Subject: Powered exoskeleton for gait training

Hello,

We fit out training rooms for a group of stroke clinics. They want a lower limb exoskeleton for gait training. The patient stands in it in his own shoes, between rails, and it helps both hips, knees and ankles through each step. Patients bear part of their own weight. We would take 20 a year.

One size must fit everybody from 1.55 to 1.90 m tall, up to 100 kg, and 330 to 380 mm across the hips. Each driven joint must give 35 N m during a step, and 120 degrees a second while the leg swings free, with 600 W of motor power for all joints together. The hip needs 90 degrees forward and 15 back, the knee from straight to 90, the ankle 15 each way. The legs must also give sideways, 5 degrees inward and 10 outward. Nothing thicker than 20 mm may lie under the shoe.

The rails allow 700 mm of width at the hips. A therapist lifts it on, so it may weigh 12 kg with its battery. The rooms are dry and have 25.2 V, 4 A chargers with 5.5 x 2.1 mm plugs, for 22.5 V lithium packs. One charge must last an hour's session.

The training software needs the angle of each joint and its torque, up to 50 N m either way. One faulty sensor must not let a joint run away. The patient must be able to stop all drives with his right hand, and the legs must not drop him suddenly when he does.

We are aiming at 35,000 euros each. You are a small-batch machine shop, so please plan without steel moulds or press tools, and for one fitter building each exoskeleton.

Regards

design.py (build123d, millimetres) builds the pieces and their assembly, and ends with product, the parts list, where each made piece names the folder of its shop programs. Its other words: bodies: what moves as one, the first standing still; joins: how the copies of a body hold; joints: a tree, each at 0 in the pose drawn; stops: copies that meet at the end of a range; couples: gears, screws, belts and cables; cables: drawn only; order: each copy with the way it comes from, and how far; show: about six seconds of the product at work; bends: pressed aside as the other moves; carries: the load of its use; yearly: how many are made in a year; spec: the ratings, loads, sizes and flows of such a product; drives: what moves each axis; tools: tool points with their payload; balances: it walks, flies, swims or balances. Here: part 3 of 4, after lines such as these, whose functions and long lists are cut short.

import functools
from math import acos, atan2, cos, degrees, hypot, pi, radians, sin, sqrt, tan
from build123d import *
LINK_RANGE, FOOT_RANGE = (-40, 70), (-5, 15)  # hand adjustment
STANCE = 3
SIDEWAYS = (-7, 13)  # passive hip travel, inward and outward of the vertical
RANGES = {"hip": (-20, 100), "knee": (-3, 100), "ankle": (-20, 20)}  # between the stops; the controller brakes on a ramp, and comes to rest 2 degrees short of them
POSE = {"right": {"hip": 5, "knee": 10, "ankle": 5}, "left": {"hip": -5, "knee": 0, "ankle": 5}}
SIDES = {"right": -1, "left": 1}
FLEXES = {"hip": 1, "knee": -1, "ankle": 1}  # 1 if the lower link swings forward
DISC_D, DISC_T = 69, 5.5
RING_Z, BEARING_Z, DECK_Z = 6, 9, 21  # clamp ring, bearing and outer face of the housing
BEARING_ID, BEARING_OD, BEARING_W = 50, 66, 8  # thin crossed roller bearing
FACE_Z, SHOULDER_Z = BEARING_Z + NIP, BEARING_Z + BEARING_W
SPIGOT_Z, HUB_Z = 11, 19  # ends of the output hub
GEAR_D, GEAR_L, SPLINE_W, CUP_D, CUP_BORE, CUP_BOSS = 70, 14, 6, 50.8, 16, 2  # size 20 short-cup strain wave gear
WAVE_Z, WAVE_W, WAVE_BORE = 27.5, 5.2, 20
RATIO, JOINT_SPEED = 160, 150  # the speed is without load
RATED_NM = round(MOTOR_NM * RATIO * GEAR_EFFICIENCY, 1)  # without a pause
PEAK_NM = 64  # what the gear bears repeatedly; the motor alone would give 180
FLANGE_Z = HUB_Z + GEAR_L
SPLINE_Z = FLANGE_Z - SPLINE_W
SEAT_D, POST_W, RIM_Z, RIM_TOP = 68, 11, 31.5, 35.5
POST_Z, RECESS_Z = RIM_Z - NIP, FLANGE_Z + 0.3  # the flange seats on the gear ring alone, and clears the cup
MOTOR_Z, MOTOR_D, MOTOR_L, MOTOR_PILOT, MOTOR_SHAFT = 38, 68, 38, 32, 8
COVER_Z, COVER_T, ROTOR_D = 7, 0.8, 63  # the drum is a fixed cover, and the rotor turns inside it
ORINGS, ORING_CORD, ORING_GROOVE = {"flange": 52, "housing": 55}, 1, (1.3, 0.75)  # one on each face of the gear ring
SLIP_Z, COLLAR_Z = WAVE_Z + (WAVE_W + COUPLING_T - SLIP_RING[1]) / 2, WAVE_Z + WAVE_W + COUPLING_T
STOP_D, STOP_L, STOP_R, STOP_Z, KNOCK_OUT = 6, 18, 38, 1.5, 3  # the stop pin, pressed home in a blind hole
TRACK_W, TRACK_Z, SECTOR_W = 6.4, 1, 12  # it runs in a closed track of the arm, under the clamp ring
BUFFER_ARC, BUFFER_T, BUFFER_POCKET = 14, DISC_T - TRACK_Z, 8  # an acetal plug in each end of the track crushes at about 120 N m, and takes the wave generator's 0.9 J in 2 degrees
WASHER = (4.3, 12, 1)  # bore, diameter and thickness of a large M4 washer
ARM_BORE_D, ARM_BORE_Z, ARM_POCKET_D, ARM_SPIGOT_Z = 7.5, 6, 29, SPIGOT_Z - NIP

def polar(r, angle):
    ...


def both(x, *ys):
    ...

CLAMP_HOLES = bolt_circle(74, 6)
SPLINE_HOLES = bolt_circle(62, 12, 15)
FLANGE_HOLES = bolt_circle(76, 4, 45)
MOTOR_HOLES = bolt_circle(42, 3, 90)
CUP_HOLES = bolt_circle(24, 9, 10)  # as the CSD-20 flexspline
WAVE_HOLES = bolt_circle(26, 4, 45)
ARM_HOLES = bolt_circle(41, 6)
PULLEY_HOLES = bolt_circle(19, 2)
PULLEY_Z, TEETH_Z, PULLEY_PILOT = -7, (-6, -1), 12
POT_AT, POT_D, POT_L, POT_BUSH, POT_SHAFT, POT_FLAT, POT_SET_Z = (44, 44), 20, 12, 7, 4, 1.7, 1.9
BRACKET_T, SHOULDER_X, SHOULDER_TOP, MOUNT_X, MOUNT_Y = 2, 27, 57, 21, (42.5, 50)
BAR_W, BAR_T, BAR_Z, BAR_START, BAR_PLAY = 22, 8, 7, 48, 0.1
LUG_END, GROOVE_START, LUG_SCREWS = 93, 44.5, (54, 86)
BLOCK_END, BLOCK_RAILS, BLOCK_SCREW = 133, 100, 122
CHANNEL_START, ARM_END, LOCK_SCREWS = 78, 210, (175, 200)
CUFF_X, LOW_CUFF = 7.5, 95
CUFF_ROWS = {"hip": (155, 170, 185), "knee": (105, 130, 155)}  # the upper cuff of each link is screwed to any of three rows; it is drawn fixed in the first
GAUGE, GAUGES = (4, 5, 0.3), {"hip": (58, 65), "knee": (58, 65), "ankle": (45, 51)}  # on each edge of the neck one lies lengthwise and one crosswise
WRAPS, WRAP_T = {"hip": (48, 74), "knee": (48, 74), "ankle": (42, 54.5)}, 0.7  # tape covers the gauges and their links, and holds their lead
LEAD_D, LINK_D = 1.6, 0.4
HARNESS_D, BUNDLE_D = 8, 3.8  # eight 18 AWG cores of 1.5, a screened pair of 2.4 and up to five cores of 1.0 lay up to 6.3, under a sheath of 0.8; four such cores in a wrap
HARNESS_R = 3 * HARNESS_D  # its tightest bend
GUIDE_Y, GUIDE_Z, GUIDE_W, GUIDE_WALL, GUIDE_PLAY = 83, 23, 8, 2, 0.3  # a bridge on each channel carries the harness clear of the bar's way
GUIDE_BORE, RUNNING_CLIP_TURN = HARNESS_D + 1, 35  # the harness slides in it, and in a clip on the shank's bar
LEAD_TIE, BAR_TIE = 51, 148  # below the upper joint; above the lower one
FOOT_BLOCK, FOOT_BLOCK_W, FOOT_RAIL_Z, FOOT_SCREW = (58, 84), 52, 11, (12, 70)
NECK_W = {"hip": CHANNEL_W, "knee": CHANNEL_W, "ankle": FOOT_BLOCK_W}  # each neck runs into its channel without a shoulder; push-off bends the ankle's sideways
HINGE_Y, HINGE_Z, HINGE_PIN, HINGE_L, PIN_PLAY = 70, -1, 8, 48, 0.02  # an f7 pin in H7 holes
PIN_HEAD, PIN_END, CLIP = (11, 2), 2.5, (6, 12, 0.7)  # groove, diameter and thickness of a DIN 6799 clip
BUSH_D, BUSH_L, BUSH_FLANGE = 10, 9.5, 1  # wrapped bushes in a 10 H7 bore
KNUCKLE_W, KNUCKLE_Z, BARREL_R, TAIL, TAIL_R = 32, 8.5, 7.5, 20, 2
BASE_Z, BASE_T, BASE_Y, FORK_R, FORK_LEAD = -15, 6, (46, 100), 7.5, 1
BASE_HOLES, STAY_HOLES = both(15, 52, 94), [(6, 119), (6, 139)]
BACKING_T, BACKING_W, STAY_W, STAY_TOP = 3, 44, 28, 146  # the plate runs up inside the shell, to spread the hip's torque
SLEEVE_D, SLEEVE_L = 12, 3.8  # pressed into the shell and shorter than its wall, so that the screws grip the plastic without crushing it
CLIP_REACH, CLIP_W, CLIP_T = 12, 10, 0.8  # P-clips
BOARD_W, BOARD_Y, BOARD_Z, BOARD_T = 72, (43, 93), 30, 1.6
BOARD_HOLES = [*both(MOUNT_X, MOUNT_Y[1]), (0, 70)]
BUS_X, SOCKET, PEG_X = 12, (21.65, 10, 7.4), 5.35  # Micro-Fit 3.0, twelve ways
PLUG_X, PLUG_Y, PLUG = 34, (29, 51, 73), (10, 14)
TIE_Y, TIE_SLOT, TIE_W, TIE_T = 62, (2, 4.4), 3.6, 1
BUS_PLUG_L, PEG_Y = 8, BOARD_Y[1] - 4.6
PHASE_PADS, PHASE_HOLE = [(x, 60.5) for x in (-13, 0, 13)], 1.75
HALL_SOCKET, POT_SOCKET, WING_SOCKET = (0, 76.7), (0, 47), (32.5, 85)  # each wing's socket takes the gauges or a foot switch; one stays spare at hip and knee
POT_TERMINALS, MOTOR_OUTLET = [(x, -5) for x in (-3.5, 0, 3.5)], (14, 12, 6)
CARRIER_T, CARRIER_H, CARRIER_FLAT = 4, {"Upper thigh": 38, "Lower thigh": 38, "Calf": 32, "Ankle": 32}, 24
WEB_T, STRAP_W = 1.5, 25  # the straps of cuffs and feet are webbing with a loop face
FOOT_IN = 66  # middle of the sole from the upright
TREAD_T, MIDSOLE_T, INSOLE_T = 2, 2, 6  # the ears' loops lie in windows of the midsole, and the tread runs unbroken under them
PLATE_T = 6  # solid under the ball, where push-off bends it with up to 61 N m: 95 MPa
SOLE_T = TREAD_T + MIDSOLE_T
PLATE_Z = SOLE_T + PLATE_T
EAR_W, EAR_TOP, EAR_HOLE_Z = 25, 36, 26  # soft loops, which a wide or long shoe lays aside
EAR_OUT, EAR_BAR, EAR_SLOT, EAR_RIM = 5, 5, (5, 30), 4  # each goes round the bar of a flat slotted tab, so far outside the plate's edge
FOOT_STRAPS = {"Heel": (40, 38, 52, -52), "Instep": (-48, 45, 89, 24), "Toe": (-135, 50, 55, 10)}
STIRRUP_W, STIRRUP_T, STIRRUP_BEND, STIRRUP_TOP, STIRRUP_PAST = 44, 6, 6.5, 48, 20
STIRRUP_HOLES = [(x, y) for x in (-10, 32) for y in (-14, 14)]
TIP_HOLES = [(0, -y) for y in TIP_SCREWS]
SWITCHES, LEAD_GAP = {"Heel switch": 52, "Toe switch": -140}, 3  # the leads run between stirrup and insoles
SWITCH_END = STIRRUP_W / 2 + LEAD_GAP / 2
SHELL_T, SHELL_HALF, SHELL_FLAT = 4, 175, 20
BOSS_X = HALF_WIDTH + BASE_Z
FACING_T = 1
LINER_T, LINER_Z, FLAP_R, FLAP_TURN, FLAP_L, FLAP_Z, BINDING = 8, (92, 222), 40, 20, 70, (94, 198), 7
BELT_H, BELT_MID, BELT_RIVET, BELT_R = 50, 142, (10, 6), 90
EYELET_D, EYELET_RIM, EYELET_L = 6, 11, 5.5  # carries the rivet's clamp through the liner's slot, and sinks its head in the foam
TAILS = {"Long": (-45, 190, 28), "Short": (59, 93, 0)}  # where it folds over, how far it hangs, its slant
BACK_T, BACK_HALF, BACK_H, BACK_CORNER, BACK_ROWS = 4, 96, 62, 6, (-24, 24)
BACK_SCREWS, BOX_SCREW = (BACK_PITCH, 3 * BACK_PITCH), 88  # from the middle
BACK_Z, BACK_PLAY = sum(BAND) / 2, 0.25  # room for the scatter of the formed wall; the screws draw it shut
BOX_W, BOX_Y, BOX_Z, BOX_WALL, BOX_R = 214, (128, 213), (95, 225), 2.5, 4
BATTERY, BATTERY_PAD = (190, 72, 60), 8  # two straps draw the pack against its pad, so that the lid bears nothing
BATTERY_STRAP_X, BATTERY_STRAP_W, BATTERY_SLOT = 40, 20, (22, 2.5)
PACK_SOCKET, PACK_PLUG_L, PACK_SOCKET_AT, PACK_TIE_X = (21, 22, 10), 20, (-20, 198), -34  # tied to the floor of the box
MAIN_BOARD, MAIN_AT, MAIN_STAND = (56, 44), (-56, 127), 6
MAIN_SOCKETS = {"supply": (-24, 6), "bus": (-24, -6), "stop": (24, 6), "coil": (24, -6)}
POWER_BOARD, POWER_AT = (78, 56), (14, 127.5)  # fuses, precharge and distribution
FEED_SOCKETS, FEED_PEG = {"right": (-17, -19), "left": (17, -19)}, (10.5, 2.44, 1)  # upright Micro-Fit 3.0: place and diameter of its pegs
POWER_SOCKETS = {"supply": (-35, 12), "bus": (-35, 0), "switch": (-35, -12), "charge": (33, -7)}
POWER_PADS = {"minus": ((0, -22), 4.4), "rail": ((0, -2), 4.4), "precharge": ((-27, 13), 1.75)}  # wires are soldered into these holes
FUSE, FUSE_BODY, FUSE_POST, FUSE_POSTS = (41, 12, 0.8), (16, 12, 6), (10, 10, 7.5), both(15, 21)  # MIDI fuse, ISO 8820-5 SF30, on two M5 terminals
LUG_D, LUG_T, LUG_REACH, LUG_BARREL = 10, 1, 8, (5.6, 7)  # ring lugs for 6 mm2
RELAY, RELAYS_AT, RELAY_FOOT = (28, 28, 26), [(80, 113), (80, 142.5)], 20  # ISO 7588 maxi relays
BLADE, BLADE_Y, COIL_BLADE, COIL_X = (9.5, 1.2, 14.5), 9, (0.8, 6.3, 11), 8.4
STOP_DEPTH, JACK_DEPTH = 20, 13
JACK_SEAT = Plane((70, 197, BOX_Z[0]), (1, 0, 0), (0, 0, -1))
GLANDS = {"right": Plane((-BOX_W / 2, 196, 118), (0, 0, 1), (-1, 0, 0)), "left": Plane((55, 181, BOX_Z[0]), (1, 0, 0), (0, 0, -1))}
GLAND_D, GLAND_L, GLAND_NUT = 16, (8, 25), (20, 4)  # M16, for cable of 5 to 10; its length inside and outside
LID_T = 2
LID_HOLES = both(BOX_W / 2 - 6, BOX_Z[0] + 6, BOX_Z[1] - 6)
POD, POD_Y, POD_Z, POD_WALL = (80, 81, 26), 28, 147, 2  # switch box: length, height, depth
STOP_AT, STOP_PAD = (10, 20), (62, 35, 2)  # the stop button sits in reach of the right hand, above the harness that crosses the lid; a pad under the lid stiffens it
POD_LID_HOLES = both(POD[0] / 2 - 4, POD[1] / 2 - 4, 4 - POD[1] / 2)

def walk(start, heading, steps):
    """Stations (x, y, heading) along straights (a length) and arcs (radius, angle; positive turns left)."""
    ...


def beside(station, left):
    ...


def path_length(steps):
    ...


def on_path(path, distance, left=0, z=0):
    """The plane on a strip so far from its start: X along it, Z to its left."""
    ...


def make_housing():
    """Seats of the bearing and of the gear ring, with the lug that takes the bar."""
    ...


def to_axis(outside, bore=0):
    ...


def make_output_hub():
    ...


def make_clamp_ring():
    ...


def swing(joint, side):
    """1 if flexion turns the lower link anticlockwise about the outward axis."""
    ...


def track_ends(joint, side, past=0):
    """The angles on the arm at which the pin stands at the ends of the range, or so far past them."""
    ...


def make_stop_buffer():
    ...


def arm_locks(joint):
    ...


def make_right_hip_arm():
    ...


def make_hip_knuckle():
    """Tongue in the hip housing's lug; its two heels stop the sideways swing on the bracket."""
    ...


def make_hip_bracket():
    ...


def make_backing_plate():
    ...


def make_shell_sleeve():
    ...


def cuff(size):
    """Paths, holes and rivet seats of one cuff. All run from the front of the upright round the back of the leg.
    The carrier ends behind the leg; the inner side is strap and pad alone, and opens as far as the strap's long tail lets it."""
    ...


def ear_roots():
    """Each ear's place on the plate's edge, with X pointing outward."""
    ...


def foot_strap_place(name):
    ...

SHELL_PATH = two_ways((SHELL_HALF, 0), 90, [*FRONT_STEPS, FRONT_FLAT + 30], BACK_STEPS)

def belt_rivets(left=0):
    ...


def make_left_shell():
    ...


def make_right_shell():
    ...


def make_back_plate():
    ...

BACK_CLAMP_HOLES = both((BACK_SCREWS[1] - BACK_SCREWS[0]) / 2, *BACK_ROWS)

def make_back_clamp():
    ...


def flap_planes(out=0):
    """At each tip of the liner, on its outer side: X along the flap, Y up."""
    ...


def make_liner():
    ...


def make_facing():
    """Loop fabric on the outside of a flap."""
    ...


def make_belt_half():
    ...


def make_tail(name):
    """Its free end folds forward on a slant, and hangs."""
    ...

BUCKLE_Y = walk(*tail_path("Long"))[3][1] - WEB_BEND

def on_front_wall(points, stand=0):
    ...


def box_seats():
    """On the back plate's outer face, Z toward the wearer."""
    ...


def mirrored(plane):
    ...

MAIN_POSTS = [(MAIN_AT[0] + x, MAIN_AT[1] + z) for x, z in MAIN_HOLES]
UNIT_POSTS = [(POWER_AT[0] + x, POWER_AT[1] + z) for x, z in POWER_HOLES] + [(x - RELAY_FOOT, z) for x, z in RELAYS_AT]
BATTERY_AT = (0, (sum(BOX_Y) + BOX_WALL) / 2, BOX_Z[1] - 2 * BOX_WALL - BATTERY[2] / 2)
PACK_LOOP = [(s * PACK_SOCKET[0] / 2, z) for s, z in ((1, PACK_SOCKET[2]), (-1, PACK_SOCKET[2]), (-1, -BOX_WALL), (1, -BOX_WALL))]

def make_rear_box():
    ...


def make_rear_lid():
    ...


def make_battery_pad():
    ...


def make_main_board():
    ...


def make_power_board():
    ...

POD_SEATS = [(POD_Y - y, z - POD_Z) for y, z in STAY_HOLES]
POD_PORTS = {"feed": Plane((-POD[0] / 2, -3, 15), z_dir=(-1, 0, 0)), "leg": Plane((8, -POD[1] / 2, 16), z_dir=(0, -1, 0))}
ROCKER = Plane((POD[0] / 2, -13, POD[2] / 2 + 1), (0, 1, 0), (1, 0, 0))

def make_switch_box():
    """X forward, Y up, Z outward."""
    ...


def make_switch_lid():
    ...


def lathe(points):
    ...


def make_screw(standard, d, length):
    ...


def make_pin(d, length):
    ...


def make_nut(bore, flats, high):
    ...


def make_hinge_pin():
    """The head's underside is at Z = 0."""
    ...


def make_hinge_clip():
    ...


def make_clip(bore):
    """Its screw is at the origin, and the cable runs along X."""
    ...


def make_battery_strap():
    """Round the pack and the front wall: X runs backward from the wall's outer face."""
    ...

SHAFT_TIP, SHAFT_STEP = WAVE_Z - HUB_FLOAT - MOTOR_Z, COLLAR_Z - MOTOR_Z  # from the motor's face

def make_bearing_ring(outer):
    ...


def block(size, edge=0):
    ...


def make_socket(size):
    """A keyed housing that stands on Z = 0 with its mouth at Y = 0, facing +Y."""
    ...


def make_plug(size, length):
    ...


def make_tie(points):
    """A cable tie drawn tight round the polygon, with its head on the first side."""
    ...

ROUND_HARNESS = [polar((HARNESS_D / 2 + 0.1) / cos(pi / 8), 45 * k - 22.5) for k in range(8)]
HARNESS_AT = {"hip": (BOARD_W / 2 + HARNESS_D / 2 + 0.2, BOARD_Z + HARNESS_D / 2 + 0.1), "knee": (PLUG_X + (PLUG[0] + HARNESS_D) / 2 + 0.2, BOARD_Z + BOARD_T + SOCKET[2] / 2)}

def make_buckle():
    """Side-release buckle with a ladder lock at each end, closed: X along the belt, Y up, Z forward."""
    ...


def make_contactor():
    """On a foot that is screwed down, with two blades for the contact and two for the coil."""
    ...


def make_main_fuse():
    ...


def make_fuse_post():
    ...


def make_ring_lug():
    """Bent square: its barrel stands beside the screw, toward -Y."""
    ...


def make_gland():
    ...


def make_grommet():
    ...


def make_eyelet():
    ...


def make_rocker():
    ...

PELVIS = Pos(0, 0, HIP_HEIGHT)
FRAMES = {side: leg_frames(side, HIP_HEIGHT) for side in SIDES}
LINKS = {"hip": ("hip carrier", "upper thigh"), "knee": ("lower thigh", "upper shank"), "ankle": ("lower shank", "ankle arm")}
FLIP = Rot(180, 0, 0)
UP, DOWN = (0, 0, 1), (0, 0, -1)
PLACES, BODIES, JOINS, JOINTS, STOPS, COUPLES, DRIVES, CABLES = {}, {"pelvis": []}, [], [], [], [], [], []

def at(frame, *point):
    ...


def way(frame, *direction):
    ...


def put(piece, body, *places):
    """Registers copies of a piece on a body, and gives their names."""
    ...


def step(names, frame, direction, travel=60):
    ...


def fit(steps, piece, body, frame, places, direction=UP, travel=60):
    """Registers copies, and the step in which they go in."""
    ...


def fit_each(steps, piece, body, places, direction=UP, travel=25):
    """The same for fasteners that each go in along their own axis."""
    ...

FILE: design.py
def pattern(points, z, up=True):
    return [Pos(x, y, z) * (Pos() if up else FLIP) for x, y in points]


def join(how, other, *names):
    JOINS.extend([name, other, how] for name in names)


def tie_on(steps, piece, body, place, *others):
    name = put(piece, body, place)[0]
    steps.append({"put": [name], "in_place": "tied"})
    for other in others:
        join("tie", other, name)


def points_on(body, frame, hand=1):
    """Gives a function that makes a cable's point from a place and a heading in this frame, with X reversed if hand is -1."""
    return lambda x, y, z, dx, dy, dz: [body, at(frame, hand * x, y, z), way(frame, *Vector(hand * dx, dy, dz).normalized())]


def cable(d, colour, *points):
    CABLES.append({"d": d, "finish": f"{colour} plastic", "through": list(points)})


def arched(a, b):
    """Two points of a cable, and between them the one that makes its bend round."""
    p, u, q, v = (Vector(w) for w in (*a[1:], *b[1:]))
    pull = (q - p).length / cos(radians(u.get_angle(q - p) + v.get_angle(q - p)) / 4) ** 2
    middle, heading = (p + q) / 2 + (u - v) * (pull / 8), ((q - p) * 1.5 - (u + v) * (pull / 4)).normalized()
    return [a, [a[0], [round(w, 3) for w in middle], [round(w, 6) for w in heading]], b]

def drive_unit(side, joint, upper, lower):
    """One joint from its housing to its angle sensor. Gives its steps and the output arm that others are fixed to."""
    name, (fixed, output), forward = f"{side} {joint}", FRAMES[side][joint], -SIDES[side]
    rotor, sensor, here = f"{name} rotor", f"{name} sensor", [Pos()]
    housing = put("Housing", upper, fixed)
    steps = [{"put": housing}]
    rings = put("Bearing outer ring", upper, fixed * Pos(0, 0, BEARING_Z)) + put("Bearing inner ring", lower, output * Pos(0, 0, BEARING_Z))
    steps.append(step(rings, fixed, DOWN))
    fit(steps, "Clamp ring", upper, fixed, [Pos(0, 0, RING_Z)], DOWN)
    fit(steps, "Countersunk screw M3x8", upper, fixed, pattern(CLAMP_HOLES, RING_Z, False), DOWN)
    pin = fit(steps, "Stop pin", upper, fixed, [Pos(0, STOP_R, STOP_Z)], DOWN)[0]
    join("press", housing[0], pin)
    fit(steps, "Output hub", lower, output, here)
    arm = put("Ankle arm" if joint == "ankle" else f"{side.title()} {joint} arm", lower, output)[0]
    gauged = [{"put": [arm]}]
    for s in (-1, 1):
        places = [Pos(s * NECK_W[joint] / 2, -y, DISC_T / 2) * Rot(0, s * 90, 0) for y in GAUGES[joint]]
        join("glue", arm, *fit(gauged, "Strain gauge", lower, output, places, (s, 0, 0), 20))
    neck = lambda y: output * Pos(0, -y) * Rot(0, 0, 90 - 90 * swing(joint, side)) * Rot(90, 0, 0)
    tape = put("Ankle gauge wrap" if joint == "ankle" else "Gauge wrap", lower, neck(sum(WRAPS[joint]) / 2))
    gauged.append({"put": tape, "in_place": "wound"})
    join("glue", arm, *tape)
    if joint != "ankle":
        tie_on(gauged, "Lead tie", lower, neck(LEAD_TIE), *tape)
    ends = track_ends(joint, side)
    buffers = fit(gauged, "Stop buffer", lower, output, [Pos(0, 0, TRACK_Z + BUFFER_T / 2) * Rot(0, 0, a) * (Pos() if a == max(ends) else FLIP) for a in ends], UP, 20)
    join("press", arm, *buffers)
    steps += [{"group": f"{name} arm", "steps": gauged}, step([f"@{name} arm"], output, DOWN)]
    fit(steps, "Cap screw M4x12", lower, output, pattern(ARM_HOLES, ARM_BORE_Z, False), DOWN)
    cup = fit(steps, "Flexspline", lower, output, here)[0]
    fit(steps, "Cap screw M4x8", lower, output, pattern(CUP_HOLES, HUB_Z + CUP_BOSS))
    fit(steps, "Housing O-ring", upper, fixed, [Pos(0, 0, SPLINE_Z - ORING_GROOVE[1] / 2)])
    fit(steps, "Circular spline", upper, fixed, here)
    fit(steps, "Button screw M3x10", upper, fixed, pattern(SPLINE_HOLES, FLANGE_Z))

    motor = [{"put": put("Motor flange", upper, fixed)}]
    unit = put("Motor stator", upper, fixed * Pos(0, 0, MOTOR_Z)) + put("Motor rotor", rotor, fixed * Pos(0, 0, MOTOR_Z))
    cover = put("Motor cover", upper, fixed * Pos(0, 0, MOTOR_Z))
    motor.append(step(unit + cover, fixed, UP))
    fit(motor, "Countersunk screw M4x10", upper, fixed, pattern(MOTOR_HOLES, RECESS_Z, False), DOWN)
    ring = put("Tolerance ring", rotor, fixed * Pos(0, 0, SLIP_Z))[0]
    motor.append({"put": [ring], "in_place": "opened"})
    join("press", ring, unit[1], *fit(motor, "Shaft hub", rotor, fixed, here, DOWN))
    washer = MOTOR_Z + SHAFT_TIP - WASHER[2]
    fit(motor, "Large washer", rotor, fixed, [Pos(0, 0, washer)], DOWN)
    fit(motor, "Button screw M4x8", rotor, fixed, pattern([(0, 0)], washer, False), DOWN)
    wave = fit(motor, "Wave generator", rotor, fixed, here, DOWN)[0]
    fit(motor, "Button screw M3x8", rotor, fixed, pattern(WAVE_HOLES, WAVE_Z, False), DOWN)
    fit(motor, "O-ring", upper, fixed, [Pos(0, 0, FLANGE_Z + ORING_GROOVE[1] / 2)], DOWN)
    steps += [{"group": f"{name} motor", "steps": motor}, step([f"@{name} motor"], fixed, UP)]
    fit(steps, "Cap screw M3x10", upper, fixed, pattern(FLANGE_HOLES, RIM_TOP))

    big = fit(steps, "Joint pulley", lower, output, here, DOWN)[0]
    fit(steps, "Countersunk screw M3x12", lower, output, pattern(PULLEY_HOLES, PULLEY_Z, False), DOWN)
    pot = fixed * Pos(forward * POT_AT[0], POT_AT[1])
    fit(steps, "Pot bracket", upper, fixed, [Pos(0, 0, FACE_Z - BRACKET_T / 2) * Rot(0, 90 - 90 * forward, 0)], (forward, 0, 0))
    fit(steps, "Button screw M3x6", upper, fixed, pattern([(forward * MOUNT_X, y) for y in MOUNT_Y], FACE_Z - BRACKET_T, False), DOWN)
    steps.append(step(put("Pot body", upper, pot) + put("Pot shaft", sensor, pot), pot, UP))
    fit(steps, "Pot nut", upper, pot, [Pos(0, 0, FACE_Z - BRACKET_T - 2)], DOWN)
    small = fit(steps, "Pot pulley", sensor, pot, here, DOWN)[0]
    fit(steps, "Set screw M3x4", sensor, pot, [Pos(POT_FLAT + 4, 0, POT_SET_Z) * Rot(0, 90, 0)], (1, 0, 0), 8)
    belt = put("Timing belt", upper, fixed * Rot(0, 0, degrees(atan2(POT_AT[1], forward * POT_AT[0]))))
    steps.append({"put": belt, "in_place": "wound"})

    axis, angle = way(fixed, 0, 0, swing(joint, side)), POSE[side][joint]
    travel = [a - angle for a in RANGES[joint]]
    JOINTS.extend([{"name": name, "type": "hinge", "on": upper, "moves": lower, "at": at(fixed, 0, 0, BEARING_Z + BEARING_W / 2), "axis": axis, "range": travel},
                   {"name": rotor, "type": "hinge", "on": upper, "moves": rotor, "at": at(fixed, 0, 0, MOTOR_Z), "axis": axis},
                   {"name": sensor, "type": "hinge", "on": upper, "moves": sensor, "at": at(pot, 0, 0, FACE_Z), "axis": axis}])
    STOPS.extend({"joint": name, "at": a, "between": [buffer, pin]} for a, buffer in zip(travel, buffers))
    COUPLES.extend([{"follows": rotor, "drive": name, "ratio": -RATIO, "between": [wave, cup], "unit": True},
                    {"follows": sensor, "drive": name, "between": [small, big], "belt": belt[0]}])
    DRIVES.append({"joint": name, "by": unit, "rated": RATED_NM, "peak": PEAK_NM, "speed": JOINT_SPEED, "brake": False})
    return steps, arm


def electronics(steps, side, joint, body):
    """The joint's board over the lug, its bus sockets, and the ties on its wings for the motor's plug and the harness."""
    frame, forward, top = FRAMES[side][joint][0], -SIDES[side], BOARD_Z + BOARD_T
    board = put("Joint board", body, frame * Pos(0, 0, BOARD_Z))[0]
    group = [{"put": [board]}]
    sockets = fit(group, "Bus socket", body, frame, [Pos(s * BUS_X, BOARD_Y[1], top) for s in (-1, 1)])
    join("solder", board, *sockets)
    fit(steps, "Board spacer", body, frame, pattern(BOARD_HOLES, DECK_Z))
    steps += [{"group": f"{side} {joint} board", "steps": group}, step([f"@{side} {joint} board"], frame, UP)]
    fit(steps, "Button screw M3x16", body, frame, pattern(BOARD_HOLES, top))
    for s, socket in zip((-1, 1), sockets):
        plug = "Bus terminator" if s != forward and joint == "ankle" else "Bus plug"
        join("snap", socket, *fit(steps, plug, body, frame, [Pos(s * BUS_X, BOARD_Y[1], top)], (0, 1, 0), 10))
    place = frame * Pos(forward * PLUG_X, PLUG_Y[1], top) * Rot(0, 0, 180)
    socket = put("Motor socket", body, place)[0]
    pair = [{"put": [socket]}]
    join("snap", socket, *fit(pair, "Motor plug", body, place, [Pos()], (0, 1, 0), 10))
    steps += [{"group": f"{side} {joint} motor plug", "steps": pair}, step([f"@{side} {joint} motor plug"], frame, UP)]
    wing = lambda way: frame * Pos(way * PLUG_X, TIE_Y, top) * Rot(0, 0, 90 - 90 * way) * Rot(90, 0, 0)
    tie_on(steps, "Knee tie" if joint == "knee" else "Plug tie", body, wing(forward), socket, board)
    if joint == "hip":
        tie_on(steps, "Hip tie", body, wing(-forward), board)


def cuff_on(steps, size, body, frame, y, forward):
    """A cuff riveted up and padded aside, then screwed to the upright through the holes in its pad."""
    place = frame * Plane((0, y, 0), (0, 0, -1), (0, -forward, 0)).location
    parts = cuff(size)
    carrier = put(f"{size} carrier", body, place)[0]
    group = [{"put": [carrier]}]
    fit(group, "Strap anchor", body, place * parts["anchor"].location, [Pos()], DOWN, 20)
    strap = put(f"{size} strap", body, place)[0]
    group.append({"put": [strap], "in_place": "threaded"})
    join("sew", strap, *fit(group, f"{size} hook tape", body, place, [Pos()], UP, 40))
    front, back = (place * p.location for p in parts["rivets"])
    fit(group, "Large washer", body, back, [Pos(0, 0, -CARRIER_T - WEB_T - WASHER[2])], DOWN, 12)
    for rivet, seat in (("Cuff rivet", front), ("Strap rivet", back)):
        fit_each(group, rivet, body, [seat], DOWN, 12)
    join("glue", carrier, *fit(group, f"{size} pad", body, place, [Pos()], UP, 80))
    name = f"{body} cuff"
    steps += [{"group": name, "steps": group}, step([f"@{name}"], frame, DOWN, 30)]
    fit(steps, "Button screw M4x10", body, frame, pattern(both(CUFF_X, y), -CARRIER_T, False), DOWN, 20)


def slide(name, on, moves, frame, y, travel, screws, piece):
    JOINTS.append({"name": name, "type": "slide", "on": on, "moves": moves, "at": at(frame, 0, y, BAR_Z), "axis": way(frame, 0, -1, 0), "range": list(travel), "holds_by": [screws[0], piece], "lifted": True})
    STOPS.extend({"joint": name, "at": a, "between": [piece, screw]} for a, screw in zip(travel, screws[::-1]))


def foot(side):
    body, sole, s = f"{side} foot", FRAMES[side]["sole"], SIDES[side]
    plate = put("Foot plate", body, sole * Pos(0, 0, SOLE_T + PLATE_T / 2) * Rot(0, 90 - 90 * s, 0))[0]
    steps = [{"put": [plate]}]
    holder = fit(steps, "Stirrup", body, sole, [Rot(0, 0, 90 - 90 * s) * Rot(90, 0, 0)])[0]
    fit(steps, "Countersunk screw M4x10", body, sole, pattern([(s * x, y) for x, y in STIRRUP_HOLES], PLATE_Z + STIRRUP_T))
    midsole = fit(steps, "Midsole", body, sole, [Pos(0, 0, TREAD_T)], DOWN)[0]
    join("glue", midsole, plate, *fit(steps, "Tread", body, sole, [Pos()], DOWN))
    for piece, y in SWITCHES.items():
        join("glue", plate, *fit(steps, piece, body, sole, [Pos(0, y, PLATE_Z) * Rot(0, 0, 180 * (y > 0))]))
    for piece in ("Heel insole", "Fore insole"):
        join("glue", plate, *fit(steps, piece, body, sole, [Pos(0, 0, PLATE_Z)]))
    roots = [sole * root * Rot(90, 0, 0) for root in ear_roots()]
    ears = put("Strap ear", body, *roots)
    steps += [{"put": [ear], "in_place": "threaded"} for ear in ears]
    join("tie", plate, *ears)

    def close_over(name, place):
        """The hook tab that closes over a strap."""
        tab = put(f"{name} hook tab", body, place)[0]
        sewn = [{"put": [tab]}]
        join("sew", tab, *fit(sewn, f"{name} hook tape", body, place, [Pos()], UP, 40))
        steps.extend([{"group": f"{side} {name} tab", "steps": sewn}, step([f"@{side} {name} tab"], place, above, 120)])
        return tab

    above, place = (0, 1, 0), sole * Rot(0, 0, -90) * Rot(90, 0, 0)
    fit(steps, "Tip strap", body, place, [Pos()], above, 120)
    fit(steps, "Large washer", body, sole, pattern(TIP_HOLES, PLATE_Z + WEB_T), UP, 12)
    fit(steps, "Button screw M4x8", body, sole, pattern(TIP_HOLES, PLATE_Z + WEB_T + WASHER[2]), UP, 12)
    tip = close_over("Tip", place)
    for k, name in enumerate(FOOT_STRAPS):
        inner, outer = ears[2 * k:2 * k + 2][::s]
        place = sole * foot_strap_place(name) * Rot(0, 90 - 90 * s, 0)
        half = fit(steps, f"{name} strap", body, place, [Pos()], above, 120)[0]
        join("sew", outer, half)
        join("sew", inner, close_over(name, place))
    join("sew", half, tip)
    fit_each(steps, "Foot rivet", body, [root * Pos(EAR_OUT + 1.5 * WEB_T, EAR_HOLE_Z) * Rot(0, 90, 0) for root in roots], UP, 12)
    return steps, holder


def leg(side):
    """Builds the three joints aside, and links them from the hip down."""
    frames, forward = FRAMES[side], -SIDES[side]
    top = BAR_Z + BAR_T
    uppers, lowers = ({joint: f"{side} {links[k]}" for joint, links in LINKS.items()} for k in (0, 1))
    steps, arms, bars = [], {}, {}
    for joint, above, sizes in (("hip", None, ("Upper thigh", None)), ("knee", "hip", ("Calf", "Lower thigh")), ("ankle", "knee", (None, "Ankle"))):
        body, (fixed, output) = uppers[joint], frames[joint]
        unit, arms[joint] = drive_unit(side, joint, body, lowers[joint])
        lug = pattern([(0, y) for y in LUG_SCREWS], DECK_Z)
        if above:
            bars[joint] = fit(unit, "Bar", body, fixed, [Pos(0, 0, BAR_Z)], DOWN)[0]
            fit(unit, "Cuff block", body, fixed, [Pos()], DOWN)
            fit(unit, "Cap screw M5x20", body, fixed, lug)
            if joint == "ankle":
                fit(unit, "Running clip", body, fixed, [Pos(0, BLOCK_SCREW, top) * Rot(0, 0, forward * (RUNNING_CLIP_TURN - 90))])
                fit(unit, "Button screw M5x16", body, fixed, [Pos(0, BLOCK_SCREW, top + 2 * CLIP_T)])
            else:
                fit(unit, "Button screw M5x14", body, fixed, [Pos(0, BLOCK_SCREW, top)])
            cuff_on(unit, sizes[1], body, fixed, LOW_CUFF, forward)
        else:
            knuckle = fit(unit, "Hip knuckle", body, fixed, [Pos()], DOWN)[0]
            fit(unit, "Cap screw M5x16", body, fixed, lug)
            for s in (-1, 1):
                place = Pos(s * KNUCKLE_W / 2, HINGE_Y, HINGE_Z) * Rot(0, s * 90, 0)
                join("press", knuckle, *fit(unit, "Hinge bush", body, fixed, [place], (s, 0, 0), 20))
        if sizes[0]:
            fit(unit, "Cable guide", lowers[joint], output, [Pos(0, -GUIDE_Y)], (0, -1, 0), ARM_END - CHANNEL_START + GUIDE_W)
            fit(unit, "Button screw M3x8", lowers[joint], output, pattern([(0, -GUIDE_Y)], -GUIDE_WALL, False), DOWN)
            cuff_on(unit, sizes[0], lowers[joint], output, -CUFF_ROWS[joint][0], forward)
        electronics(unit, side, joint, body)
        steps.append({"group": f"{side} {joint} unit", "steps": unit})
        steps.append(step([f"@{side} {joint} unit"], fixed, (0, -1, 0), 160) if above else {"put": [f"@{side} {joint} unit"]})
        if above:
            link, frame = "thigh" if joint == "knee" else "shank", frames[above][1]
            screws = fit(steps, "Button screw M5x14", lowers[above], frame, pattern(arm_locks(above), top))
            slide(f"{side} {link} length", lowers[above], body, frame, -LOCK_SCREWS[0], LINK_RANGE, screws, bars[joint])
            if joint == "knee":  # the harness is fast to one half of each link only: to the thigh's bar, and to the shank's channel by a tie on each side of its guide
                tie_on(steps, "Bar tie", body, fixed * Pos(0, BAR_TIE) * Rot(90, 0, 0), bars[joint])
            else:
                for s in (-1, 1):
                    tie_on(steps, "Channel tie", lowers[above], frame * Pos(0, s * (GUIDE_W / 2 + TIE_W) - GUIDE_Y, GUIDE_Z) * Rot(90, 0, 0))
    sole, holder = foot(side)
    frame = frames["ankle"][1]
    steps += [{"group": f"{side} foot", "steps": sole}, step([f"@{side} foot"], frame, (0, -1, 0), 160)]
    screws = fit(steps, "Button screw M5x12", lowers["ankle"], frame, pattern(arm_locks("ankle"), BAR_Z + STIRRUP_T))
    slide(f"{side} foot height", lowers["ankle"], f"{side} foot", frame, -FOOT_SCREW[1], FOOT_RANGE, screws, holder)
    return steps, knuckle


def rear_box():
    box = put("Rear box", "pelvis", PELVIS)[0]
    steps, behind = [{"put": [box]}], (0, 1, 0)
    wall = lambda points, stand=MAIN_STAND: [p.location for p in on_front_wall(points, stand)]
    join("press", box, *fit_each(steps, "Insert M4", "pelvis", [PELVIS * p.location for p in box_seats()]))
    join("press", box, *fit(steps, "Insert M3", "pelvis", PELVIS, [Pos(x, BOX_Y[1], z) * Rot(-90, 0, 0) for x, z in LID_HOLES], behind))
    jack = PELVIS * JACK_SEAT.location
    fit(steps, "Main board", "pelvis", PELVIS, wall([MAIN_AT]), behind, 100)
    board = put("Power board", "pelvis", POWER_FRAME * Pos(0, 0, -BOARD_T))[0]
    fused, feeds = [{"put": [board]}], [Pos(x, y - SOCKET[2] / 2, SOCKET[1]) * Rot(0, 0, 180) * Rot(90, 0, 0) for x, y in FEED_SOCKETS.values()]
    sockets = fit(fused, "Feed socket", "pelvis", POWER_FRAME, feeds)
    join("solder", board, *sockets, *fit(fused, "Fuse post", "pelvis", POWER_FRAME, pattern(FUSE_POSTS, 0)))
    fit(fused, "Main fuse", "pelvis", POWER_FRAME, [Pos(0, FUSE_POSTS[0][1], FUSE_POST[2])])
    fit(fused, "Ring lug", "pelvis", POWER_FRAME, pattern(FUSE_POSTS, FUSE_POST[2] + FUSE[2]))
    fit(fused, "Button screw M5x8", "pelvis", POWER_FRAME, pattern(FUSE_POSTS, FUSE_POST[2] + FUSE[2] + LUG_T))
    steps += [{"group": "power board", "steps": fused}, step(["@power board"], PELVIS, behind, 100)]
    fit(steps, "Contactor", "pelvis", PELVIS, wall(RELAYS_AT), behind, 100)
    fit(steps, "Tapping screw 2.9x8", "pelvis", PELVIS, wall(MAIN_POSTS + UNIT_POSTS, MAIN_STAND + BOARD_T), behind, 100)
    fit(steps, "Charge socket", "pelvis", jack, [Pos()])
    fit(steps, "Socket nut", "pelvis", jack, [Pos(0, 0, -BOX_WALL - 2)], DOWN, 20)
    glands = [PELVIS * plane.location for plane in GLANDS.values()]
    fit_each(steps, "Cable gland", "pelvis", glands)
    fit_each(steps, "Gland nut", "pelvis", [p * Pos(0, 0, -BOX_WALL - GLAND_NUT[1]) for p in glands], DOWN, 8)
    for feed, place in zip(sockets, feeds):
        join("snap", feed, *fit(steps, "Bus plug", "pelvis", POWER_FRAME, [place], UP, 10))
    join("glue", box, *fit(steps, "Battery pad", "pelvis", PELVIS, wall([(0, BATTERY_AT[2])], 0), behind, 100))
    socket = fit(steps, "Battery socket", "pelvis", PELVIS, [PACK_PLACE], behind, 40)[0]
    tie_on(steps, "Socket tie", "pelvis", PELVIS * Plane((PACK_TIE_X, PACK_SOCKET_AT[1], BOX_Z[0] + BOX_WALL), (0, 1, 0), (1, 0, 0)).location, socket, box)
    return steps, box, socket


def battery(steps, box, socket):
    """The pack is strapped in and plugged in last, and comes out again without a tool once the lid is off."""
    pack = fit(steps, "Battery", "pelvis", PELVIS, [Pos(*BATTERY_AT) * Pos(0, 0, -BATTERY[2] / 2)], (0, 1, 0), 100)[0]
    for s in (-1, 1):
        tie_on(steps, "Battery strap", "pelvis", PELVIS * Plane((s * BATTERY_STRAP_X, BOX_Y[0], BATTERY_AT[2]), (0, 1, 0), (1, 0, 0)).location, pack, box)
    join("snap", socket, *fit(steps, "Battery plug", "pelvis", PELVIS * PACK_PLACE, [Pos()], (0, 1, 0), 10))
    fit(steps, "Rear lid", "pelvis", PELVIS, [Pos()], (0, 1, 0))
    fit(steps, "Button screw M3x6", "pelvis", PELVIS, [Pos(x, BOX_Y[1] + LID_T, z) * Rot(-90, 0, 0) for x, z in LID_HOLES], (0, 1, 0))


PACK_PLACE = Pos(*PACK_SOCKET_AT, BOX_Z[0] + BOX_WALL) * Rot(0, 0, -90)
POWER_FRAME = PELVIS * on_front_wall([POWER_AT], MAIN_STAND + BOARD_T)[0].location
POD_FRAME = PELVIS * Plane((-BOSS_X, POD_Y, POD_Z), (0, -1, 0), (-1, 0, 0)).location


def switch_box():
    pod = put("Switch box", "pelvis", POD_FRAME)[0]
    steps = [{"put": [pod]}]
    join("press", pod, *fit(steps, "Insert M5", "pelvis", POD_FRAME, pattern(POD_SEATS, 0, False), DOWN))
    join("snap", pod, *fit(steps, "Power switch", "pelvis", POD_FRAME * ROCKER.location, [Pos()]))
    join("snap", pod, *fit_each(steps, "Grommet", "pelvis", [POD_FRAME * p.location for p in POD_PORTS.values()]))
    for port in POD_PORTS.values():  # a tie behind each grommet takes a pull on its cable
        tie_on(steps, "Relief tie", "pelvis", POD_FRAME * port.location * Pos(0, 0, -POD_WALL - 1.5 - (TIE_W + 1) / 2))
    stop = POD_FRAME * Pos(*STOP_AT, POD[2] + POD_WALL)
    lid = [{"put": put("Switch lid", "pelvis", POD_FRAME * Pos(0, 0, POD[2]))}]
    lid.append(step(put("Stop switch", "pelvis", stop) + put("Stop mushroom", "pelvis", stop), stop, UP))
    fit(lid, "Stop nut", "pelvis", stop, [Pos(0, 0, -POD_WALL - STOP_PAD[2] - 4)], DOWN, 25)
    steps += [{"group": "switch lid", "steps": lid}, step(["@switch lid"], POD_FRAME, UP)]
    fit(steps, "Tapping screw 2.9x9.5", "pelvis", POD_FRAME, pattern(POD_LID_HOLES, POD[2] + POD_WALL))
    return steps


def hip_mount(steps, side, shell):
    """The bracket and its backing plate. The plate's upper screws hold the switch box on the right, and the feed's clip on the left."""
    seat, inside, stay = FRAMES[side]["seat"], BASE_Z - SHELL_T - BACKING_T, [(SIDES[side] * x, y) for x, y in STAY_HOLES]
    join("press", shell, *fit(steps, "Shell sleeve", "pelvis", seat, pattern(BASE_HOLES + stay, BASE_Z - SLEEVE_L)))
    bracket = fit(steps, "Hip bracket", "pelvis", seat, [Pos()])[0]
    fit(steps, "Backing plate", "pelvis", seat, [Pos(0, 0, inside + BACKING_T / 2) * Rot(0, 90 - 90 * SIDES[side], 0)], DOWN)
    fit(steps, "Button screw M5x12", "pelvis", seat, pattern(BASE_HOLES, inside, False), DOWN)
    if side == "right":
        steps += [{"group": "switch box", "steps": switch_box()}, step(["@switch box"], POD_FRAME, UP)]
        fit(steps, "Button screw M5x12", "pelvis", seat, pattern(stay, inside, False), DOWN)
    else:
        fit(steps, "Button screw M5x16", "pelvis", seat, pattern(stay, inside, False), DOWN)
        fit(steps, "Feed clip", "pelvis", seat, pattern(stay[1:], BASE_Z))
        fit(steps, "Lock nut M5", "pelvis", seat, pattern(stay[:1], BASE_Z) + pattern(stay[1:], BASE_Z + 2 * CLIP_T))
    return bracket


def whole_robot():
    on_pelvis = lambda planes: [PELVIS * p.location for p in planes]
    either = lambda planes: [*planes, *map(mirrored, planes)]
    steps = [{"put": put("Back plate", "pelvis", PELVIS * Pos(0, 0, BACK_Z))}]
    wired, box, socket = rear_box()
    steps += [{"group": "rear box", "steps": wired}, step(["@rear box"], PELVIS, (0, 1, 0))]
    fit_each(steps, "Countersunk screw M4x10", "pelvis", on_pelvis(p.offset(BACK_T) for p in box_seats()))
    shells = {side: fit(steps, f"{side.title()} shell", "pelvis", PELVIS, [Pos()], (0, -1, 0))[0] for side in SIDES}
    for place in on_pelvis(either([on_path(SHELL_PATH, path_length(SHELL_PATH[2]) - sum(BACK_SCREWS) / 2, SHELL_T, BACK_Z)])):
        fit(steps, "Back clamp", "pelvis", place, [Pos()])
        fit(steps, "Countersunk screw M4x12", "pelvis", place, pattern(BACK_CLAMP_HOLES, BACKING_T))

    for side, s in SIDES.items():
        seat, bracket = FRAMES[side]["seat"], hip_mount(steps, side, shells[side])
        limb, knuckle = leg(side)
        steps += [{"group": f"{side} leg", "steps": limb}, step([f"@{side} leg"], seat, UP, 250)]
        head = seat * Plane((s * HINGE_L / 2, HINGE_Y, HINGE_Z), (0, -1, 0), (s, 0, 0)).location
        fit(steps, "Hinge pin", "pelvis", head, [Pos()], UP, 55)
        fit(steps, "Hinge clip", "pelvis", head, [Pos(0, 0, -HINGE_L - 0.12 - CLIP[2])], (-1, 0, 0), 15)
        name, travel = f"{side} hip sideways", [a - STANCE for a in SIDEWAYS]
        # it has no drive: the wearer's leg is the load that moves it, while that foot is off the floor
        JOINTS.append({"name": name, "type": "hinge", "on": "pelvis", "moves": f"{side} hip carrier", "at": at(seat, 0, HINGE_Y, HINGE_Z), "axis": way(seat, -1, 0, 0), "range": travel, "holds_by": "load", "lifted": True})
        STOPS.extend({"joint": name, "at": a, "between": [knuckle, bracket]} for a in travel)

    buckle = put("Buckle", "pelvis", PELVIS * Pos(0, BUCKLE_Y, BELT_MID) * Rot(90, 0, 0))
    belt = [{"put": buckle}]
    for name, turn in zip(TAILS, (180, 0)):
        place = PELVIS * Pos(0, 0, BELT_MID) * Rot(0, turn, 0)
        tail = put(f"{name} tail", "pelvis", place)[0]
        belt.append({"put": [tail], "in_place": "threaded"})
        join("clamp", buckle[0], tail)
        join("sew", tail, *fit(belt, "Belt half", "pelvis", place, [Pos()], (0, 1, 0)))
    steps += [{"group": "belt", "steps": belt}, step(["@belt"], PELVIS, (0, -1, 0), 120)]
    liner = fit(steps, "Liner", "pelvis", PELVIS, [Pos()], UP, 160)[0]
    seats = on_pelvis(either(belt_rivets(SHELL_T + EYELET_L)))
    fit_each(steps, "Liner eyelet", "pelvis", seats, UP, 20)
    fit_each(steps, "Belt rivet", "pelvis", seats, DOWN, 20)
    join("glue", liner, *fit(steps, "Flap facing", "pelvis", PELVIS, [p.location for p in flap_planes((LINER_T + FACING_T) / 2)], UP, 120))
    battery(steps, box, socket)
    return steps


# ================================================================ wiring: X forward on either leg
GREY, DARK, RED, WHITE, YELLOW = "#9a9ea2", "#17181a", "#b0302a", "#dcdcd8", "#c9c23a"
BOARD_TOP = BOARD_Z + BOARD_T
BUS_END, BUS_Z = BOARD_Y[1] + BUS_PLUG_L, BOARD_TOP + SOCKET[2] / 2
TIE_Z = BAR_Z + BAR_T + HARNESS_D / 2 + 0.2
PHASE_D, POWER_D = 2, 4
# the angle at which each loop leaves its tie, and its straights out and back; at full flexion it has 35 mm to spare, the hip's with the longest thigh
LOOPS = {"right": {"hip": (70, 69, 86), "knee": (70, 24, 42)}, "left": {"hip": (80, 76, 96), "knee": (70, 34, 52)}}


def joint_points(side, joint, hand=1):
    return [points_on(f"{side} {link}", frame, -SIDES[side] * hand) for link, frame in zip(LINKS[joint], FRAMES[side][joint])]


def from_wing(fixed, shift, lift=0):
    """A sensor lead leaves the board's edge, turns under its wing and passes the gear."""
    y, z = WING_SOCKET[1] + shift, BOARD_TOP + LEAD_D / 2
    return [fixed(WING_SOCKET[0], y, z, 1, 0, 0), fixed(46, y - 9, 29.5, 0, -1, -0.4), fixed(35 - shift / 2, 52, 26.5 + lift, -0.1, -1, 0), fixed(42 + shift / 2, 24, 26.5 + lift, 0.4, -1, 0)]


def laid(points, stations, z, turn=0):
    return [points(x, y, z, *polar(1, heading + turn), 0) for x, y, heading in stations]


def round_joint(side, joint):
    """The harness rises from a bus plug, turns over, comes down through the tie on the board's wing, bows out round the joint, and passes the guide below it."""
    (fixed, output), way = joint_points(side, joint), -FLEXES[joint]
    (spread, out, back), (x, z) = LOOPS[side][joint], HARNESS_AT[joint]
    swerve = degrees(acos(1 - (BUS_X + 2 * HARNESS_R - x) / (2 * HARNESS_R)))
    rise = TIE_Y + TIE_W / 2 + 2 * HARNESS_R * sin(radians(swerve)) - BUS_END
    over = walk((way * BUS_X, BUS_END), 90, [max(rise, 0), *[(HARNESS_R, -way * 45)] * 4, (HARNESS_R, -way * swerve)])
    upper = walk((way * x, TIE_Y + TIE_W / 2), -90, [TIE_W, *[(HARNESS_R, way * spread / 2)] * 2, out])
    lower = walk((0, -GUIDE_Y - GUIDE_W), 90, [2 * GUIDE_W, *[(HARNESS_R, -way * 45)] * 2, back])
    upper, lower = laid(fixed, upper, z), laid(output, lower[::-1], GUIDE_Z, 180)
    return [*laid(fixed, over[:1] + over[2:], BUS_Z), *upper[:-1], *arched(upper[-1], lower[0]), *lower[1:]]

def joint_wiring(side, joint):
    fixed, _ = joint_points(side, joint)
    outlet, middle = -(MOTOR_D + MOTOR_OUTLET[1]) / 2, BOARD_TOP + PLUG[1] / 2
    route = [(0, outlet, MOTOR_Z + COVER_Z - MOTOR_OUTLET[2] / 2, -90), (14, -53, 42.5, 8), (38, -23, 42.5, 66), (41.5, 6, 41, 100), (PLUG_X, PLUG_Y[0], middle, 100)]
    for colour, left, up in ((RED, -1.1, -1.1), (WHITE, -1.1, 1.1), (DARK, 1.1, -1.1), (GREY, 1.1, 1.1)):
        cable(PHASE_D, colour, *[fixed(*beside((x, y, heading), left), z + up, *polar(1, heading), 0) for x, y, z, heading in route])
    for k, (x, y) in enumerate(PHASE_PADS):
        start, z = PLUG_X + 2.5 - 2.5 * k, middle + 4.5
        cable(PHASE_D, YELLOW, fixed(start, PLUG_Y[2], z, 0, 1, 0), fixed((start + x) / 2, 91 - 3.5 * k, z + 5, -1, 0, 0.6), fixed(x, y + 13, z + 9, 0, -1, 0), fixed(x, y, BOARD_TOP, *DOWN))
    cable(PHASE_D, DARK, fixed(PLUG_X, PLUG_Y[2], middle + 1, 0, 1, 0), fixed(22, 87, 45, -1, 0, 0.3), fixed(7, 81, 47, -1, -0.5, -0.2), fixed(*HALL_SOCKET, BOARD_TOP, *DOWN))
    terminal = (POT_AT[0], POT_AT[1] + POT_TERMINALS[1][1], FACE_Z + POT_L + 3)
    cable(2.4, DARK, fixed(*terminal, *UP), fixed(*terminal[:2], 40, *UP), fixed(30, 42, 53, -1, 0.2, 0), fixed(13, 46, 50, -1, 0.15, -0.4), fixed(*POT_SOCKET, BOARD_TOP, *DOWN))

    fixed, output = joint_points(side, joint, FLEXES[joint])
    edge, (upper, lower), z = NECK_W[joint] / 2 + GAUGE[2], GAUGES[joint], DISC_T / 2
    lane, entry = edge + LINK_D + LEAD_D / 2, WRAPS[joint][0]
    cable(LEAD_D, GREY, *from_wing(fixed, -2), output(62, -14, 16, 0, -1, -0.2), output(lane + 12, 9 - entry, 10, -1, -0.1, -0.3), output(lane, -entry, z, 0, -1, 0), output(lane, -lower, z, 0, -1, 0))
    side_x, face = edge + LINK_D / 2, DISC_T + LINK_D / 2 + 0.05
    for y in (upper, lower):  # the links of the bridge lie flat under the tape
        cable(LINK_D, RED, output(side_x, -y, face - 1.2, *UP), output(side_x - 1.2, -y, face, -1, 0, 0), output(1.2 - side_x, -y, face, -1, 0, 0), output(-side_x, -y, face - 1.2, *DOWN))
    for x in (-side_x, side_x):
        cable(LINK_D, RED, output(x, -upper - 1, z, 0, -1, 0), output(x, -lower + 1, z, 0, -1, 0))


def leg_wiring(side):
    """The bus runs from board to board. A longer thigh draws cable through its guide out of the hip's loop, a longer shank through its clip out of the ankle's."""
    for joint in LINKS:
        joint_wiring(side, joint)
    (_, thigh), (knee, shank), (ankle, _) = (joint_points(side, joint) for joint in LINKS)
    down, middle = (0, -1, 0), -sum(LOCK_SCREWS) / 2
    cable(HARNESS_D, GREY, *round_joint(side, "hip"), thigh(6, middle, GUIDE_Z + 5, *down), *[knee(0, BAR_TIE + s * TIE_W / 2, TIE_Z, *down) for s in (1, -1)],
          knee(-BUS_X / 2, (BAR_TIE + BUS_END) / 2 - 1, (TIE_Z + BUS_Z) / 2, -0.66, -1, 0.88), knee(-BUS_X, BUS_END, BUS_Z, *down))
    eye = beside((0, BLOCK_SCREW, RUNNING_CLIP_TURN - 90), CLIP_REACH)
    clip = laid(ankle, walk(eye, RUNNING_CLIP_TURN - 90, [-CLIP_W / 2, CLIP_W])[1:], BAR_Z + BAR_T + CLIP_T + GUIDE_BORE / 2)
    crown = ankle(91, 140, 48, -0.15, 1, 0.3)
    cable(HARNESS_D, GREY, *round_joint(side, "knee"), shank(0, middle, GUIDE_Z + 22, -0.1, -1, 0), clip[0],
          *arched(clip[1], crown), *arched(crown, ankle(BUS_X, BUS_END + 26, BUS_Z + 2, 0, -1, -0.15))[1:], ankle(BUS_X, BUS_END, BUS_Z, *down))
    sole = points_on(f"{side} foot", FRAMES[side]["sole"], SIDES[side])
    for hand, core in ((hand, core) for hand in (1, -1) for core in range(2)):
        y, z = -hand * SWITCH_END, PLATE_Z + 1 + core
        fixed, output = joint_points(side, "ankle", hand)
        cable(1, (DARK, RED)[core], *from_wing(fixed, 2 + core, core), output(68, -24, 21 + core, 0, -1, -0.1), output(50, -62, 17 + core, -1, -0.7, -0.1),
              sole(FOOT_IN + 9 - core, y * 1.25, 22, 0, hand * 0.2, -1), sole(FOOT_IN - 10, y, z, -1, 0, 0), sole(8, y, z, -1, 0, 0), sole(2 - 4 * core, y, PLATE_Z + 0.9, -1, 0, 0))


def pelvis_wiring():
    pelvis, pod, power = (points_on("pelvis", frame) for frame in (PELVIS, POD_FRAME, POWER_FRAME))
    main, first_relay, second_relay = (points_on("pelvis", PELVIS * plane.location) for plane in on_front_wall([MAIN_AT, *RELAYS_AT], MAIN_STAND))
    jack = points_on("pelvis", PELVIS * JACK_SEAT.location)
    east, west, down = (1, 0, 0), (-1, 0, 0), (0, -1, 0)
    on_main = lambda name, shift, way: main(MAIN_SOCKETS[name][0], MAIN_SOCKETS[name][1] + shift, BOARD_T, *way)
    on_power = lambda name, shift: power(POWER_SOCKETS[name][0], POWER_SOCKETS[name][1] + shift, 0, *DOWN)
    pad = lambda name, z=0: power(*POWER_PADS[name][0], z, *DOWN)
    blade = lambda relay, s, way, x=0: relay(x, s * BLADE_Y, RELAY[2] + BLADE[2], *way)
    lug = lambda k, way, z=0: power(FUSE_POSTS[k][0], FUSE_POSTS[k][1] - LUG_REACH, FUSE_POST[2] + FUSE[2] + LUG_T + LUG_BARREL[1] + z, *way)

    # inside the rear box
    (px, py), pz, pack = PACK_SOCKET_AT, BOX_Z[0] + BOX_WALL + PACK_SOCKET[2] / 2, BATTERY_AT[2] - BATTERY[2] / 2
    tail = px - PACK_SOCKET[1]
    for colour, y in ((RED, py - 5), (DARK, py + 5)):
        cable(POWER_D, colour, pelvis(px + PACK_PLUG_L + 24, y, pack, *DOWN), pelvis(px + PACK_PLUG_L + 24, y, pz + 24, *DOWN), pelvis(px + PACK_PLUG_L, y, pz, *west))
    cable(POWER_D, RED, *arched(pelvis(tail, py - 5, pz, *west), pelvis(tail, py - 26, pz + 22, *east)), *arched(pelvis(px + 3, py - 25, pz + 14, 1, 0, -0.3), lug(0, DOWN)))
    cable(POWER_D, DARK, *arched(pelvis(tail, py + 5, pz, *west), pelvis(tail, py + 5, pz + 32, 1, 0, 0.2)), pelvis(px + 15, py + 3, pz + 45, 1, -0.3, 0.2), pad("minus", 40), pad("minus"))
    cable(POWER_D, RED, lug(1, UP), *arched(lug(1, UP, 22), blade(first_relay, -1, DOWN)))
    cable(POWER_D, RED, *arched(blade(first_relay, 1, UP, 2), blade(second_relay, -1, DOWN, 2)))
    cable(POWER_D, RED, *arched(blade(second_relay, 1, UP), pelvis(58, 194, 138, *west)), *arched(pelvis(40, 190, 134, -1, -0.45, -0.4), pad("rail", 22)), pad("rail"))
    cable(LEAD_D, RED, blade(second_relay, -1, UP, -3.5), pelvis(58, 202, 126, *west), pelvis(6, 196, 126, -1, -0.4, 0), power(-27, 3, 26, 0, 0.3, -1), pad("precharge"))
    for colour, shift in ((RED, -1.25), (DARK, 0), (WHITE, 1.25)):
        cable(1.2, colour, *arched(on_main("supply", shift, UP), on_power("supply", shift)))
    cable(2.4, GREY, *arched(on_main("bus", 0, UP), on_power("bus", 0)))
    for colour, s in ((RED, 1), (DARK, -1)):
        for relay, lane in ((first_relay, 1.25), (second_relay, -1.25)):
            y = lane + s * 0.625
            cable(1.2, colour, on_main("coil", y, UP), power(-25, y - 3, 28, *east), power(25, y - 3, 28, *east), *arched(relay(-18, y, RELAY[2] + 12, 0.6, 0, 1), relay(s * COIL_X, 0, RELAY[2] + COIL_BLADE[2], *DOWN)))
        cable(1.2, colour, power(FEED_SOCKETS["right"][0] - 8, FEED_SOCKETS["right"][1] - 2.2 - 0.65 * s, SOCKET[1] + BUS_PLUG_L, -1, -0.3, 0.6),
              pelvis(-37.5 + 0.75 * s, 151, 137, 0, -0.25, -1), on_main("stop", s * 0.625, DOWN))
        cable(LEAD_D, colour, jack(1.5 * s, 0, -JACK_DEPTH, *DOWN), pelvis(64, 186, 122 + s, -0.3, -1, 0.2), pelvis(55, 165, 128 + s, -0.5, -1, 0.4), on_power("charge", -2 * s))
        cable(1.2, colour, *arched(power(FEED_SOCKETS["right"][0] - 5, FEED_SOCKETS["right"][1] + s, SOCKET[1] + BUS_PLUG_L, -1, 0, 1), on_power("switch", s * 0.625)))

    glands = {side: [points_on("pelvis", PELVIS * plane.location)(0, 0, z, *UP) for z in (-GLAND_L[0], GLAND_L[1])] for side, plane in GLANDS.items()}
    plugs = {side: power(*point, SOCKET[1] + BUS_PLUG_L, *UP) for side, point in FEED_SOCKETS.items()}
    hip = {side: joint_points(side, "hip")[0] for side in SIDES}
    seat = points_on("pelvis", FRAMES["left"]["seat"])
    cx, cy, cz = STAY_HOLES[1][0], STAY_HOLES[1][1] + CLIP_REACH, BASE_Z + CLIP_T + HARNESS_D / 2
    turned = seat(cx - CLIP_W / 2 - HARNESS_R, cy, cz + HARNESS_R, *UP)
    cable(HARNESS_D, GREY, *arched(plugs["left"], pelvis(48, GLANDS["left"].origin.Y, 129, 1, 0, -1)), glands["left"][0], *arched(glands["left"][1], pelvis(88, 165, 38, 1, -0.55, 0.1)),
          pelvis(186, 96, 96, 0.4, -0.55, 0.75), pelvis(196, 44, 144, -0.1, -1, 0.4), seat(cx + CLIP_W / 2, cy, cz, *west),
          *arched(seat(cx - CLIP_W / 2, cy, cz, *west), turned)[:-1], *arched(turned, seat(-18, cy - HARNESS_R, cz + 2 * HARNESS_R, 0.3, -1, 0)), hip["left"](BUS_X, BUS_END, BUS_Z, *down))
    feed, port = POD_PORTS["feed"].origin, POD_PORTS["leg"].origin
    stripped = feed.X + 12
    cable(HARNESS_D, DARK, *arched(plugs["right"], pelvis(-28, 185, 143, -1, 0.15, -0.25)), pelvis(-64, 190, 128, -1, 0.2, -0.5), *glands["right"],
          pelvis(-215, 176, 116, -1, -0.4, 0), pelvis(-254, 138, 120, 0, -1, 0.2), pelvis(-226, 106, 138, 0.85, -0.5, 0.4), pod(feed.X - 2, feed.Y, feed.Z, *east), pod(stripped, feed.Y, feed.Z, *east))
    # the sheath ends in the switch box: two cores go to the switch and two to the stop button, and the others run on unbroken, four for plus, four for minus, and the signals
    for colour, s in ((RED, 1), (DARK, -1)):
        cable(1.2, colour, pod(stripped, feed.Y + 3, feed.Z + s, 1, 0.4, 0), pod(4, feed.Y + 5 + s, feed.Z, 1, -0.2, 0), pod(POD[0] / 2 - 17, ROCKER.origin.Y + 3.5 * s, ROCKER.origin.Z, 1, -0.6, 0))
        cable(1.2, colour, pod(stripped, feed.Y + 2.5, feed.Z + 2.5 * s, 1, 0.4, 0), pod(STOP_AT[0] - 9.4, STOP_AT[1] + 1.5 * s, POD[2] + POD_WALL - 16, 1, 0, 0))
    for colour, angle in ((DARK, 0), (DARK, 240), (GREY, 120)):
        dx, dz = polar(BUNDLE_D / sqrt(3), angle)
        x, z = port.X + dx, port.Z + dz
        rising, forward = pod(x, port.Y - 1.5, port.Z + 25.5 - dz, 0, 1, 0), hip["right"](-3, BUS_END + 21 - dx, 26 - dz, 1, 0, 0.4)
        cable(BUNDLE_D, colour, pod(stripped, feed.Y + dx, feed.Z + dz, *east), *arched(pod(-12, feed.Y + dx, feed.Z + dz, *east), pod(x, feed.Y - 20, z, *down)),
              *arched(pod(x, port.Y - 1.5, z, *down), rising), arched(rising, forward)[1], *arched(forward, hip["right"](BUS_X - dx, BUS_END, BUS_Z - dz, *down)))


ORDER = whole_robot()
leg_wiring("right")
leg_wiring("left")
pelvis_wiring()


def copies(piece, shape):
    return [place * shape for place in PLACES[piece]]


SCREWS = {"Cap": "ISO4762", "Button": "ISO7380", "Countersunk": "ISO10642", "Set": "ISO4026"}


def screws(piece):
    kind, _, size = piece.split()
    return copies(piece, make_screw(SCREWS[kind], *map(int, size[1:].split("x"))))


if __name__ == "__main__":
    assembly = Compound(children=[
        *copies("Right shell", make_right_shell()),  # Right shell
        *copies("Left shell", make_left_shell()),  # Left shell
        *copies("Back plate", make_back_plate()),  # Back plate
        *copies("Back clamp", make_back_clamp()),  # Back clamp
        *copies("Liner", make_liner()),  # Liner
        *copies("Liner eyelet", make_eyelet()),  # Liner eyelet
        *copies("Flap facing", make_facing()),  # Flap facing
        *copies("Belt half", make_belt_half()),  # Belt half
        *copies("Long tail", make_tail("Long")),  # Long tail
        *copies("Short tail", make_tail("Short")),  # Short tail
        *copies("Buckle", make_buckle()),  # Buckle
        *copies("Rear box", make_rear_box()),  # Rear box
        *copies("Rear lid", make_rear_lid()),  # Rear lid
        *copies("Battery", block(BATTERY, 3)),  # Battery
        *copies("Battery pad", make_battery_pad()),  # Battery pad
        *copies("Battery strap", make_battery_strap()),  # Battery strap
        *copies("Battery socket", make_socket(PACK_SOCKET)),  # Battery socket
        *copies("Battery plug", make_plug(PACK_SOCKET, PACK_PLUG_L)),  # Battery plug
        *copies("Socket tie", make_tie(PACK_LOOP)),  # Socket tie
        *copies("Main board", make_main_board()),  # Main board
        *copies("Power board", make_power_board()),  # Power board
        *copies("Feed socket", make_socket(SOCKET)),  # Feed socket
        *copies("Fuse post", make_fuse_post()),  # Fuse post
        *copies("Main fuse", make_main_fuse()),  # Main fuse
        *copies("Ring lug", make_ring_lug()),  # Ring lug
        *copies("Contactor", make_contactor()),  # Contactor
        *copies("Stop switch", lathe(to_axis([(9.5, -STOP_DEPTH), (9.5, -12), (11, -12), (11, 0), (14.5, 0), (14.5, 7)]))),  # Stop switch
        *copies("Stop mushroom", lathe(to_axis([(9, 7), (9, 11), (16, 12), (16, 17), (13, 20), (6, 21.5)]))),  # Stop mushroom
        *copies("Stop nut", make_nut(22, 27, 4)),  # Stop nut
        *copies("Charge socket", lathe([(0, -JACK_DEPTH), (3.25, -JACK_DEPTH), (3.25, -8), (4, -8), (4, 0), (5, 0), (5, 2), (2.8, 2), (2.8, -7), (0, -7)])),  # Charge socket
        *copies("Socket nut", make_nut(8, 11, 2)),  # Socket nut
        *copies("Cable gland", make_gland()),  # Cable gland
        *copies("Gland nut", make_nut(GLAND_D, *GLAND_NUT)),  # Gland nut
        *copies("Switch box", make_switch_box()),  # Switch box
        *copies("Switch lid", make_switch_lid()),  # Switch lid
        *copies("Power switch", make_rocker()),  # Power switch
        *copies("Grommet", make_grommet()),  # Grommet
        *copies("Relief tie", make_tie(ROUND_HARNESS)),  # Relief tie
        *copies("Hip bracket", make_hip_bracket()),  # Hip bracket
        *copies("Backing plate", make_backing_plate()),  # Backing plate
        *copies("Shell sleeve", make_shell_sleeve()),  # Shell sleeve
        *copies("Feed clip", make_clip(HARNESS_D)),  # Feed clip
        *copies("Running clip", make_clip(GUIDE_BORE)),  # Running clip
        *copies("Hip knuckle", make_hip_knuckle()),  # Hip knuckle
        *copies("Hinge pin", make_hinge_pin()),  # Hinge pin
        *copies("Hinge clip", make_hinge_clip()),  # Hinge clip
        *copies("Hinge bush", lathe(to_axis([(BUSH_D / 2 + 0.015, BUSH_FLANGE - BUSH_L), (BUSH_D / 2 + 0.015, 0), (BARREL_R, 0), (BARREL_R, BUSH_FLANGE)], HINGE_PIN + 0.02))),  # Hinge bush
        *copies("Housing", make_housing()),  # Housing
        *copies("Bearing outer ring", make_bearing_ring(True)),  # Bearing outer ring
        *copies("Bearing inner ring", make_bearing_ring(False)),  # Bearing inner ring
        *copies("Clamp ring", make_clamp_ring()),  # Clamp ring
        *copies("Stop pin", make_pin(STOP_D, STOP_L)),  # Stop pin
        *copies("Stop buffer", make_stop_buffer()),  # Stop buffer
        *copies("Output hub", make_output_hub()),  # Output hub
        *copies("Right hip arm", make_right_hip_arm()),  # Right hip arm
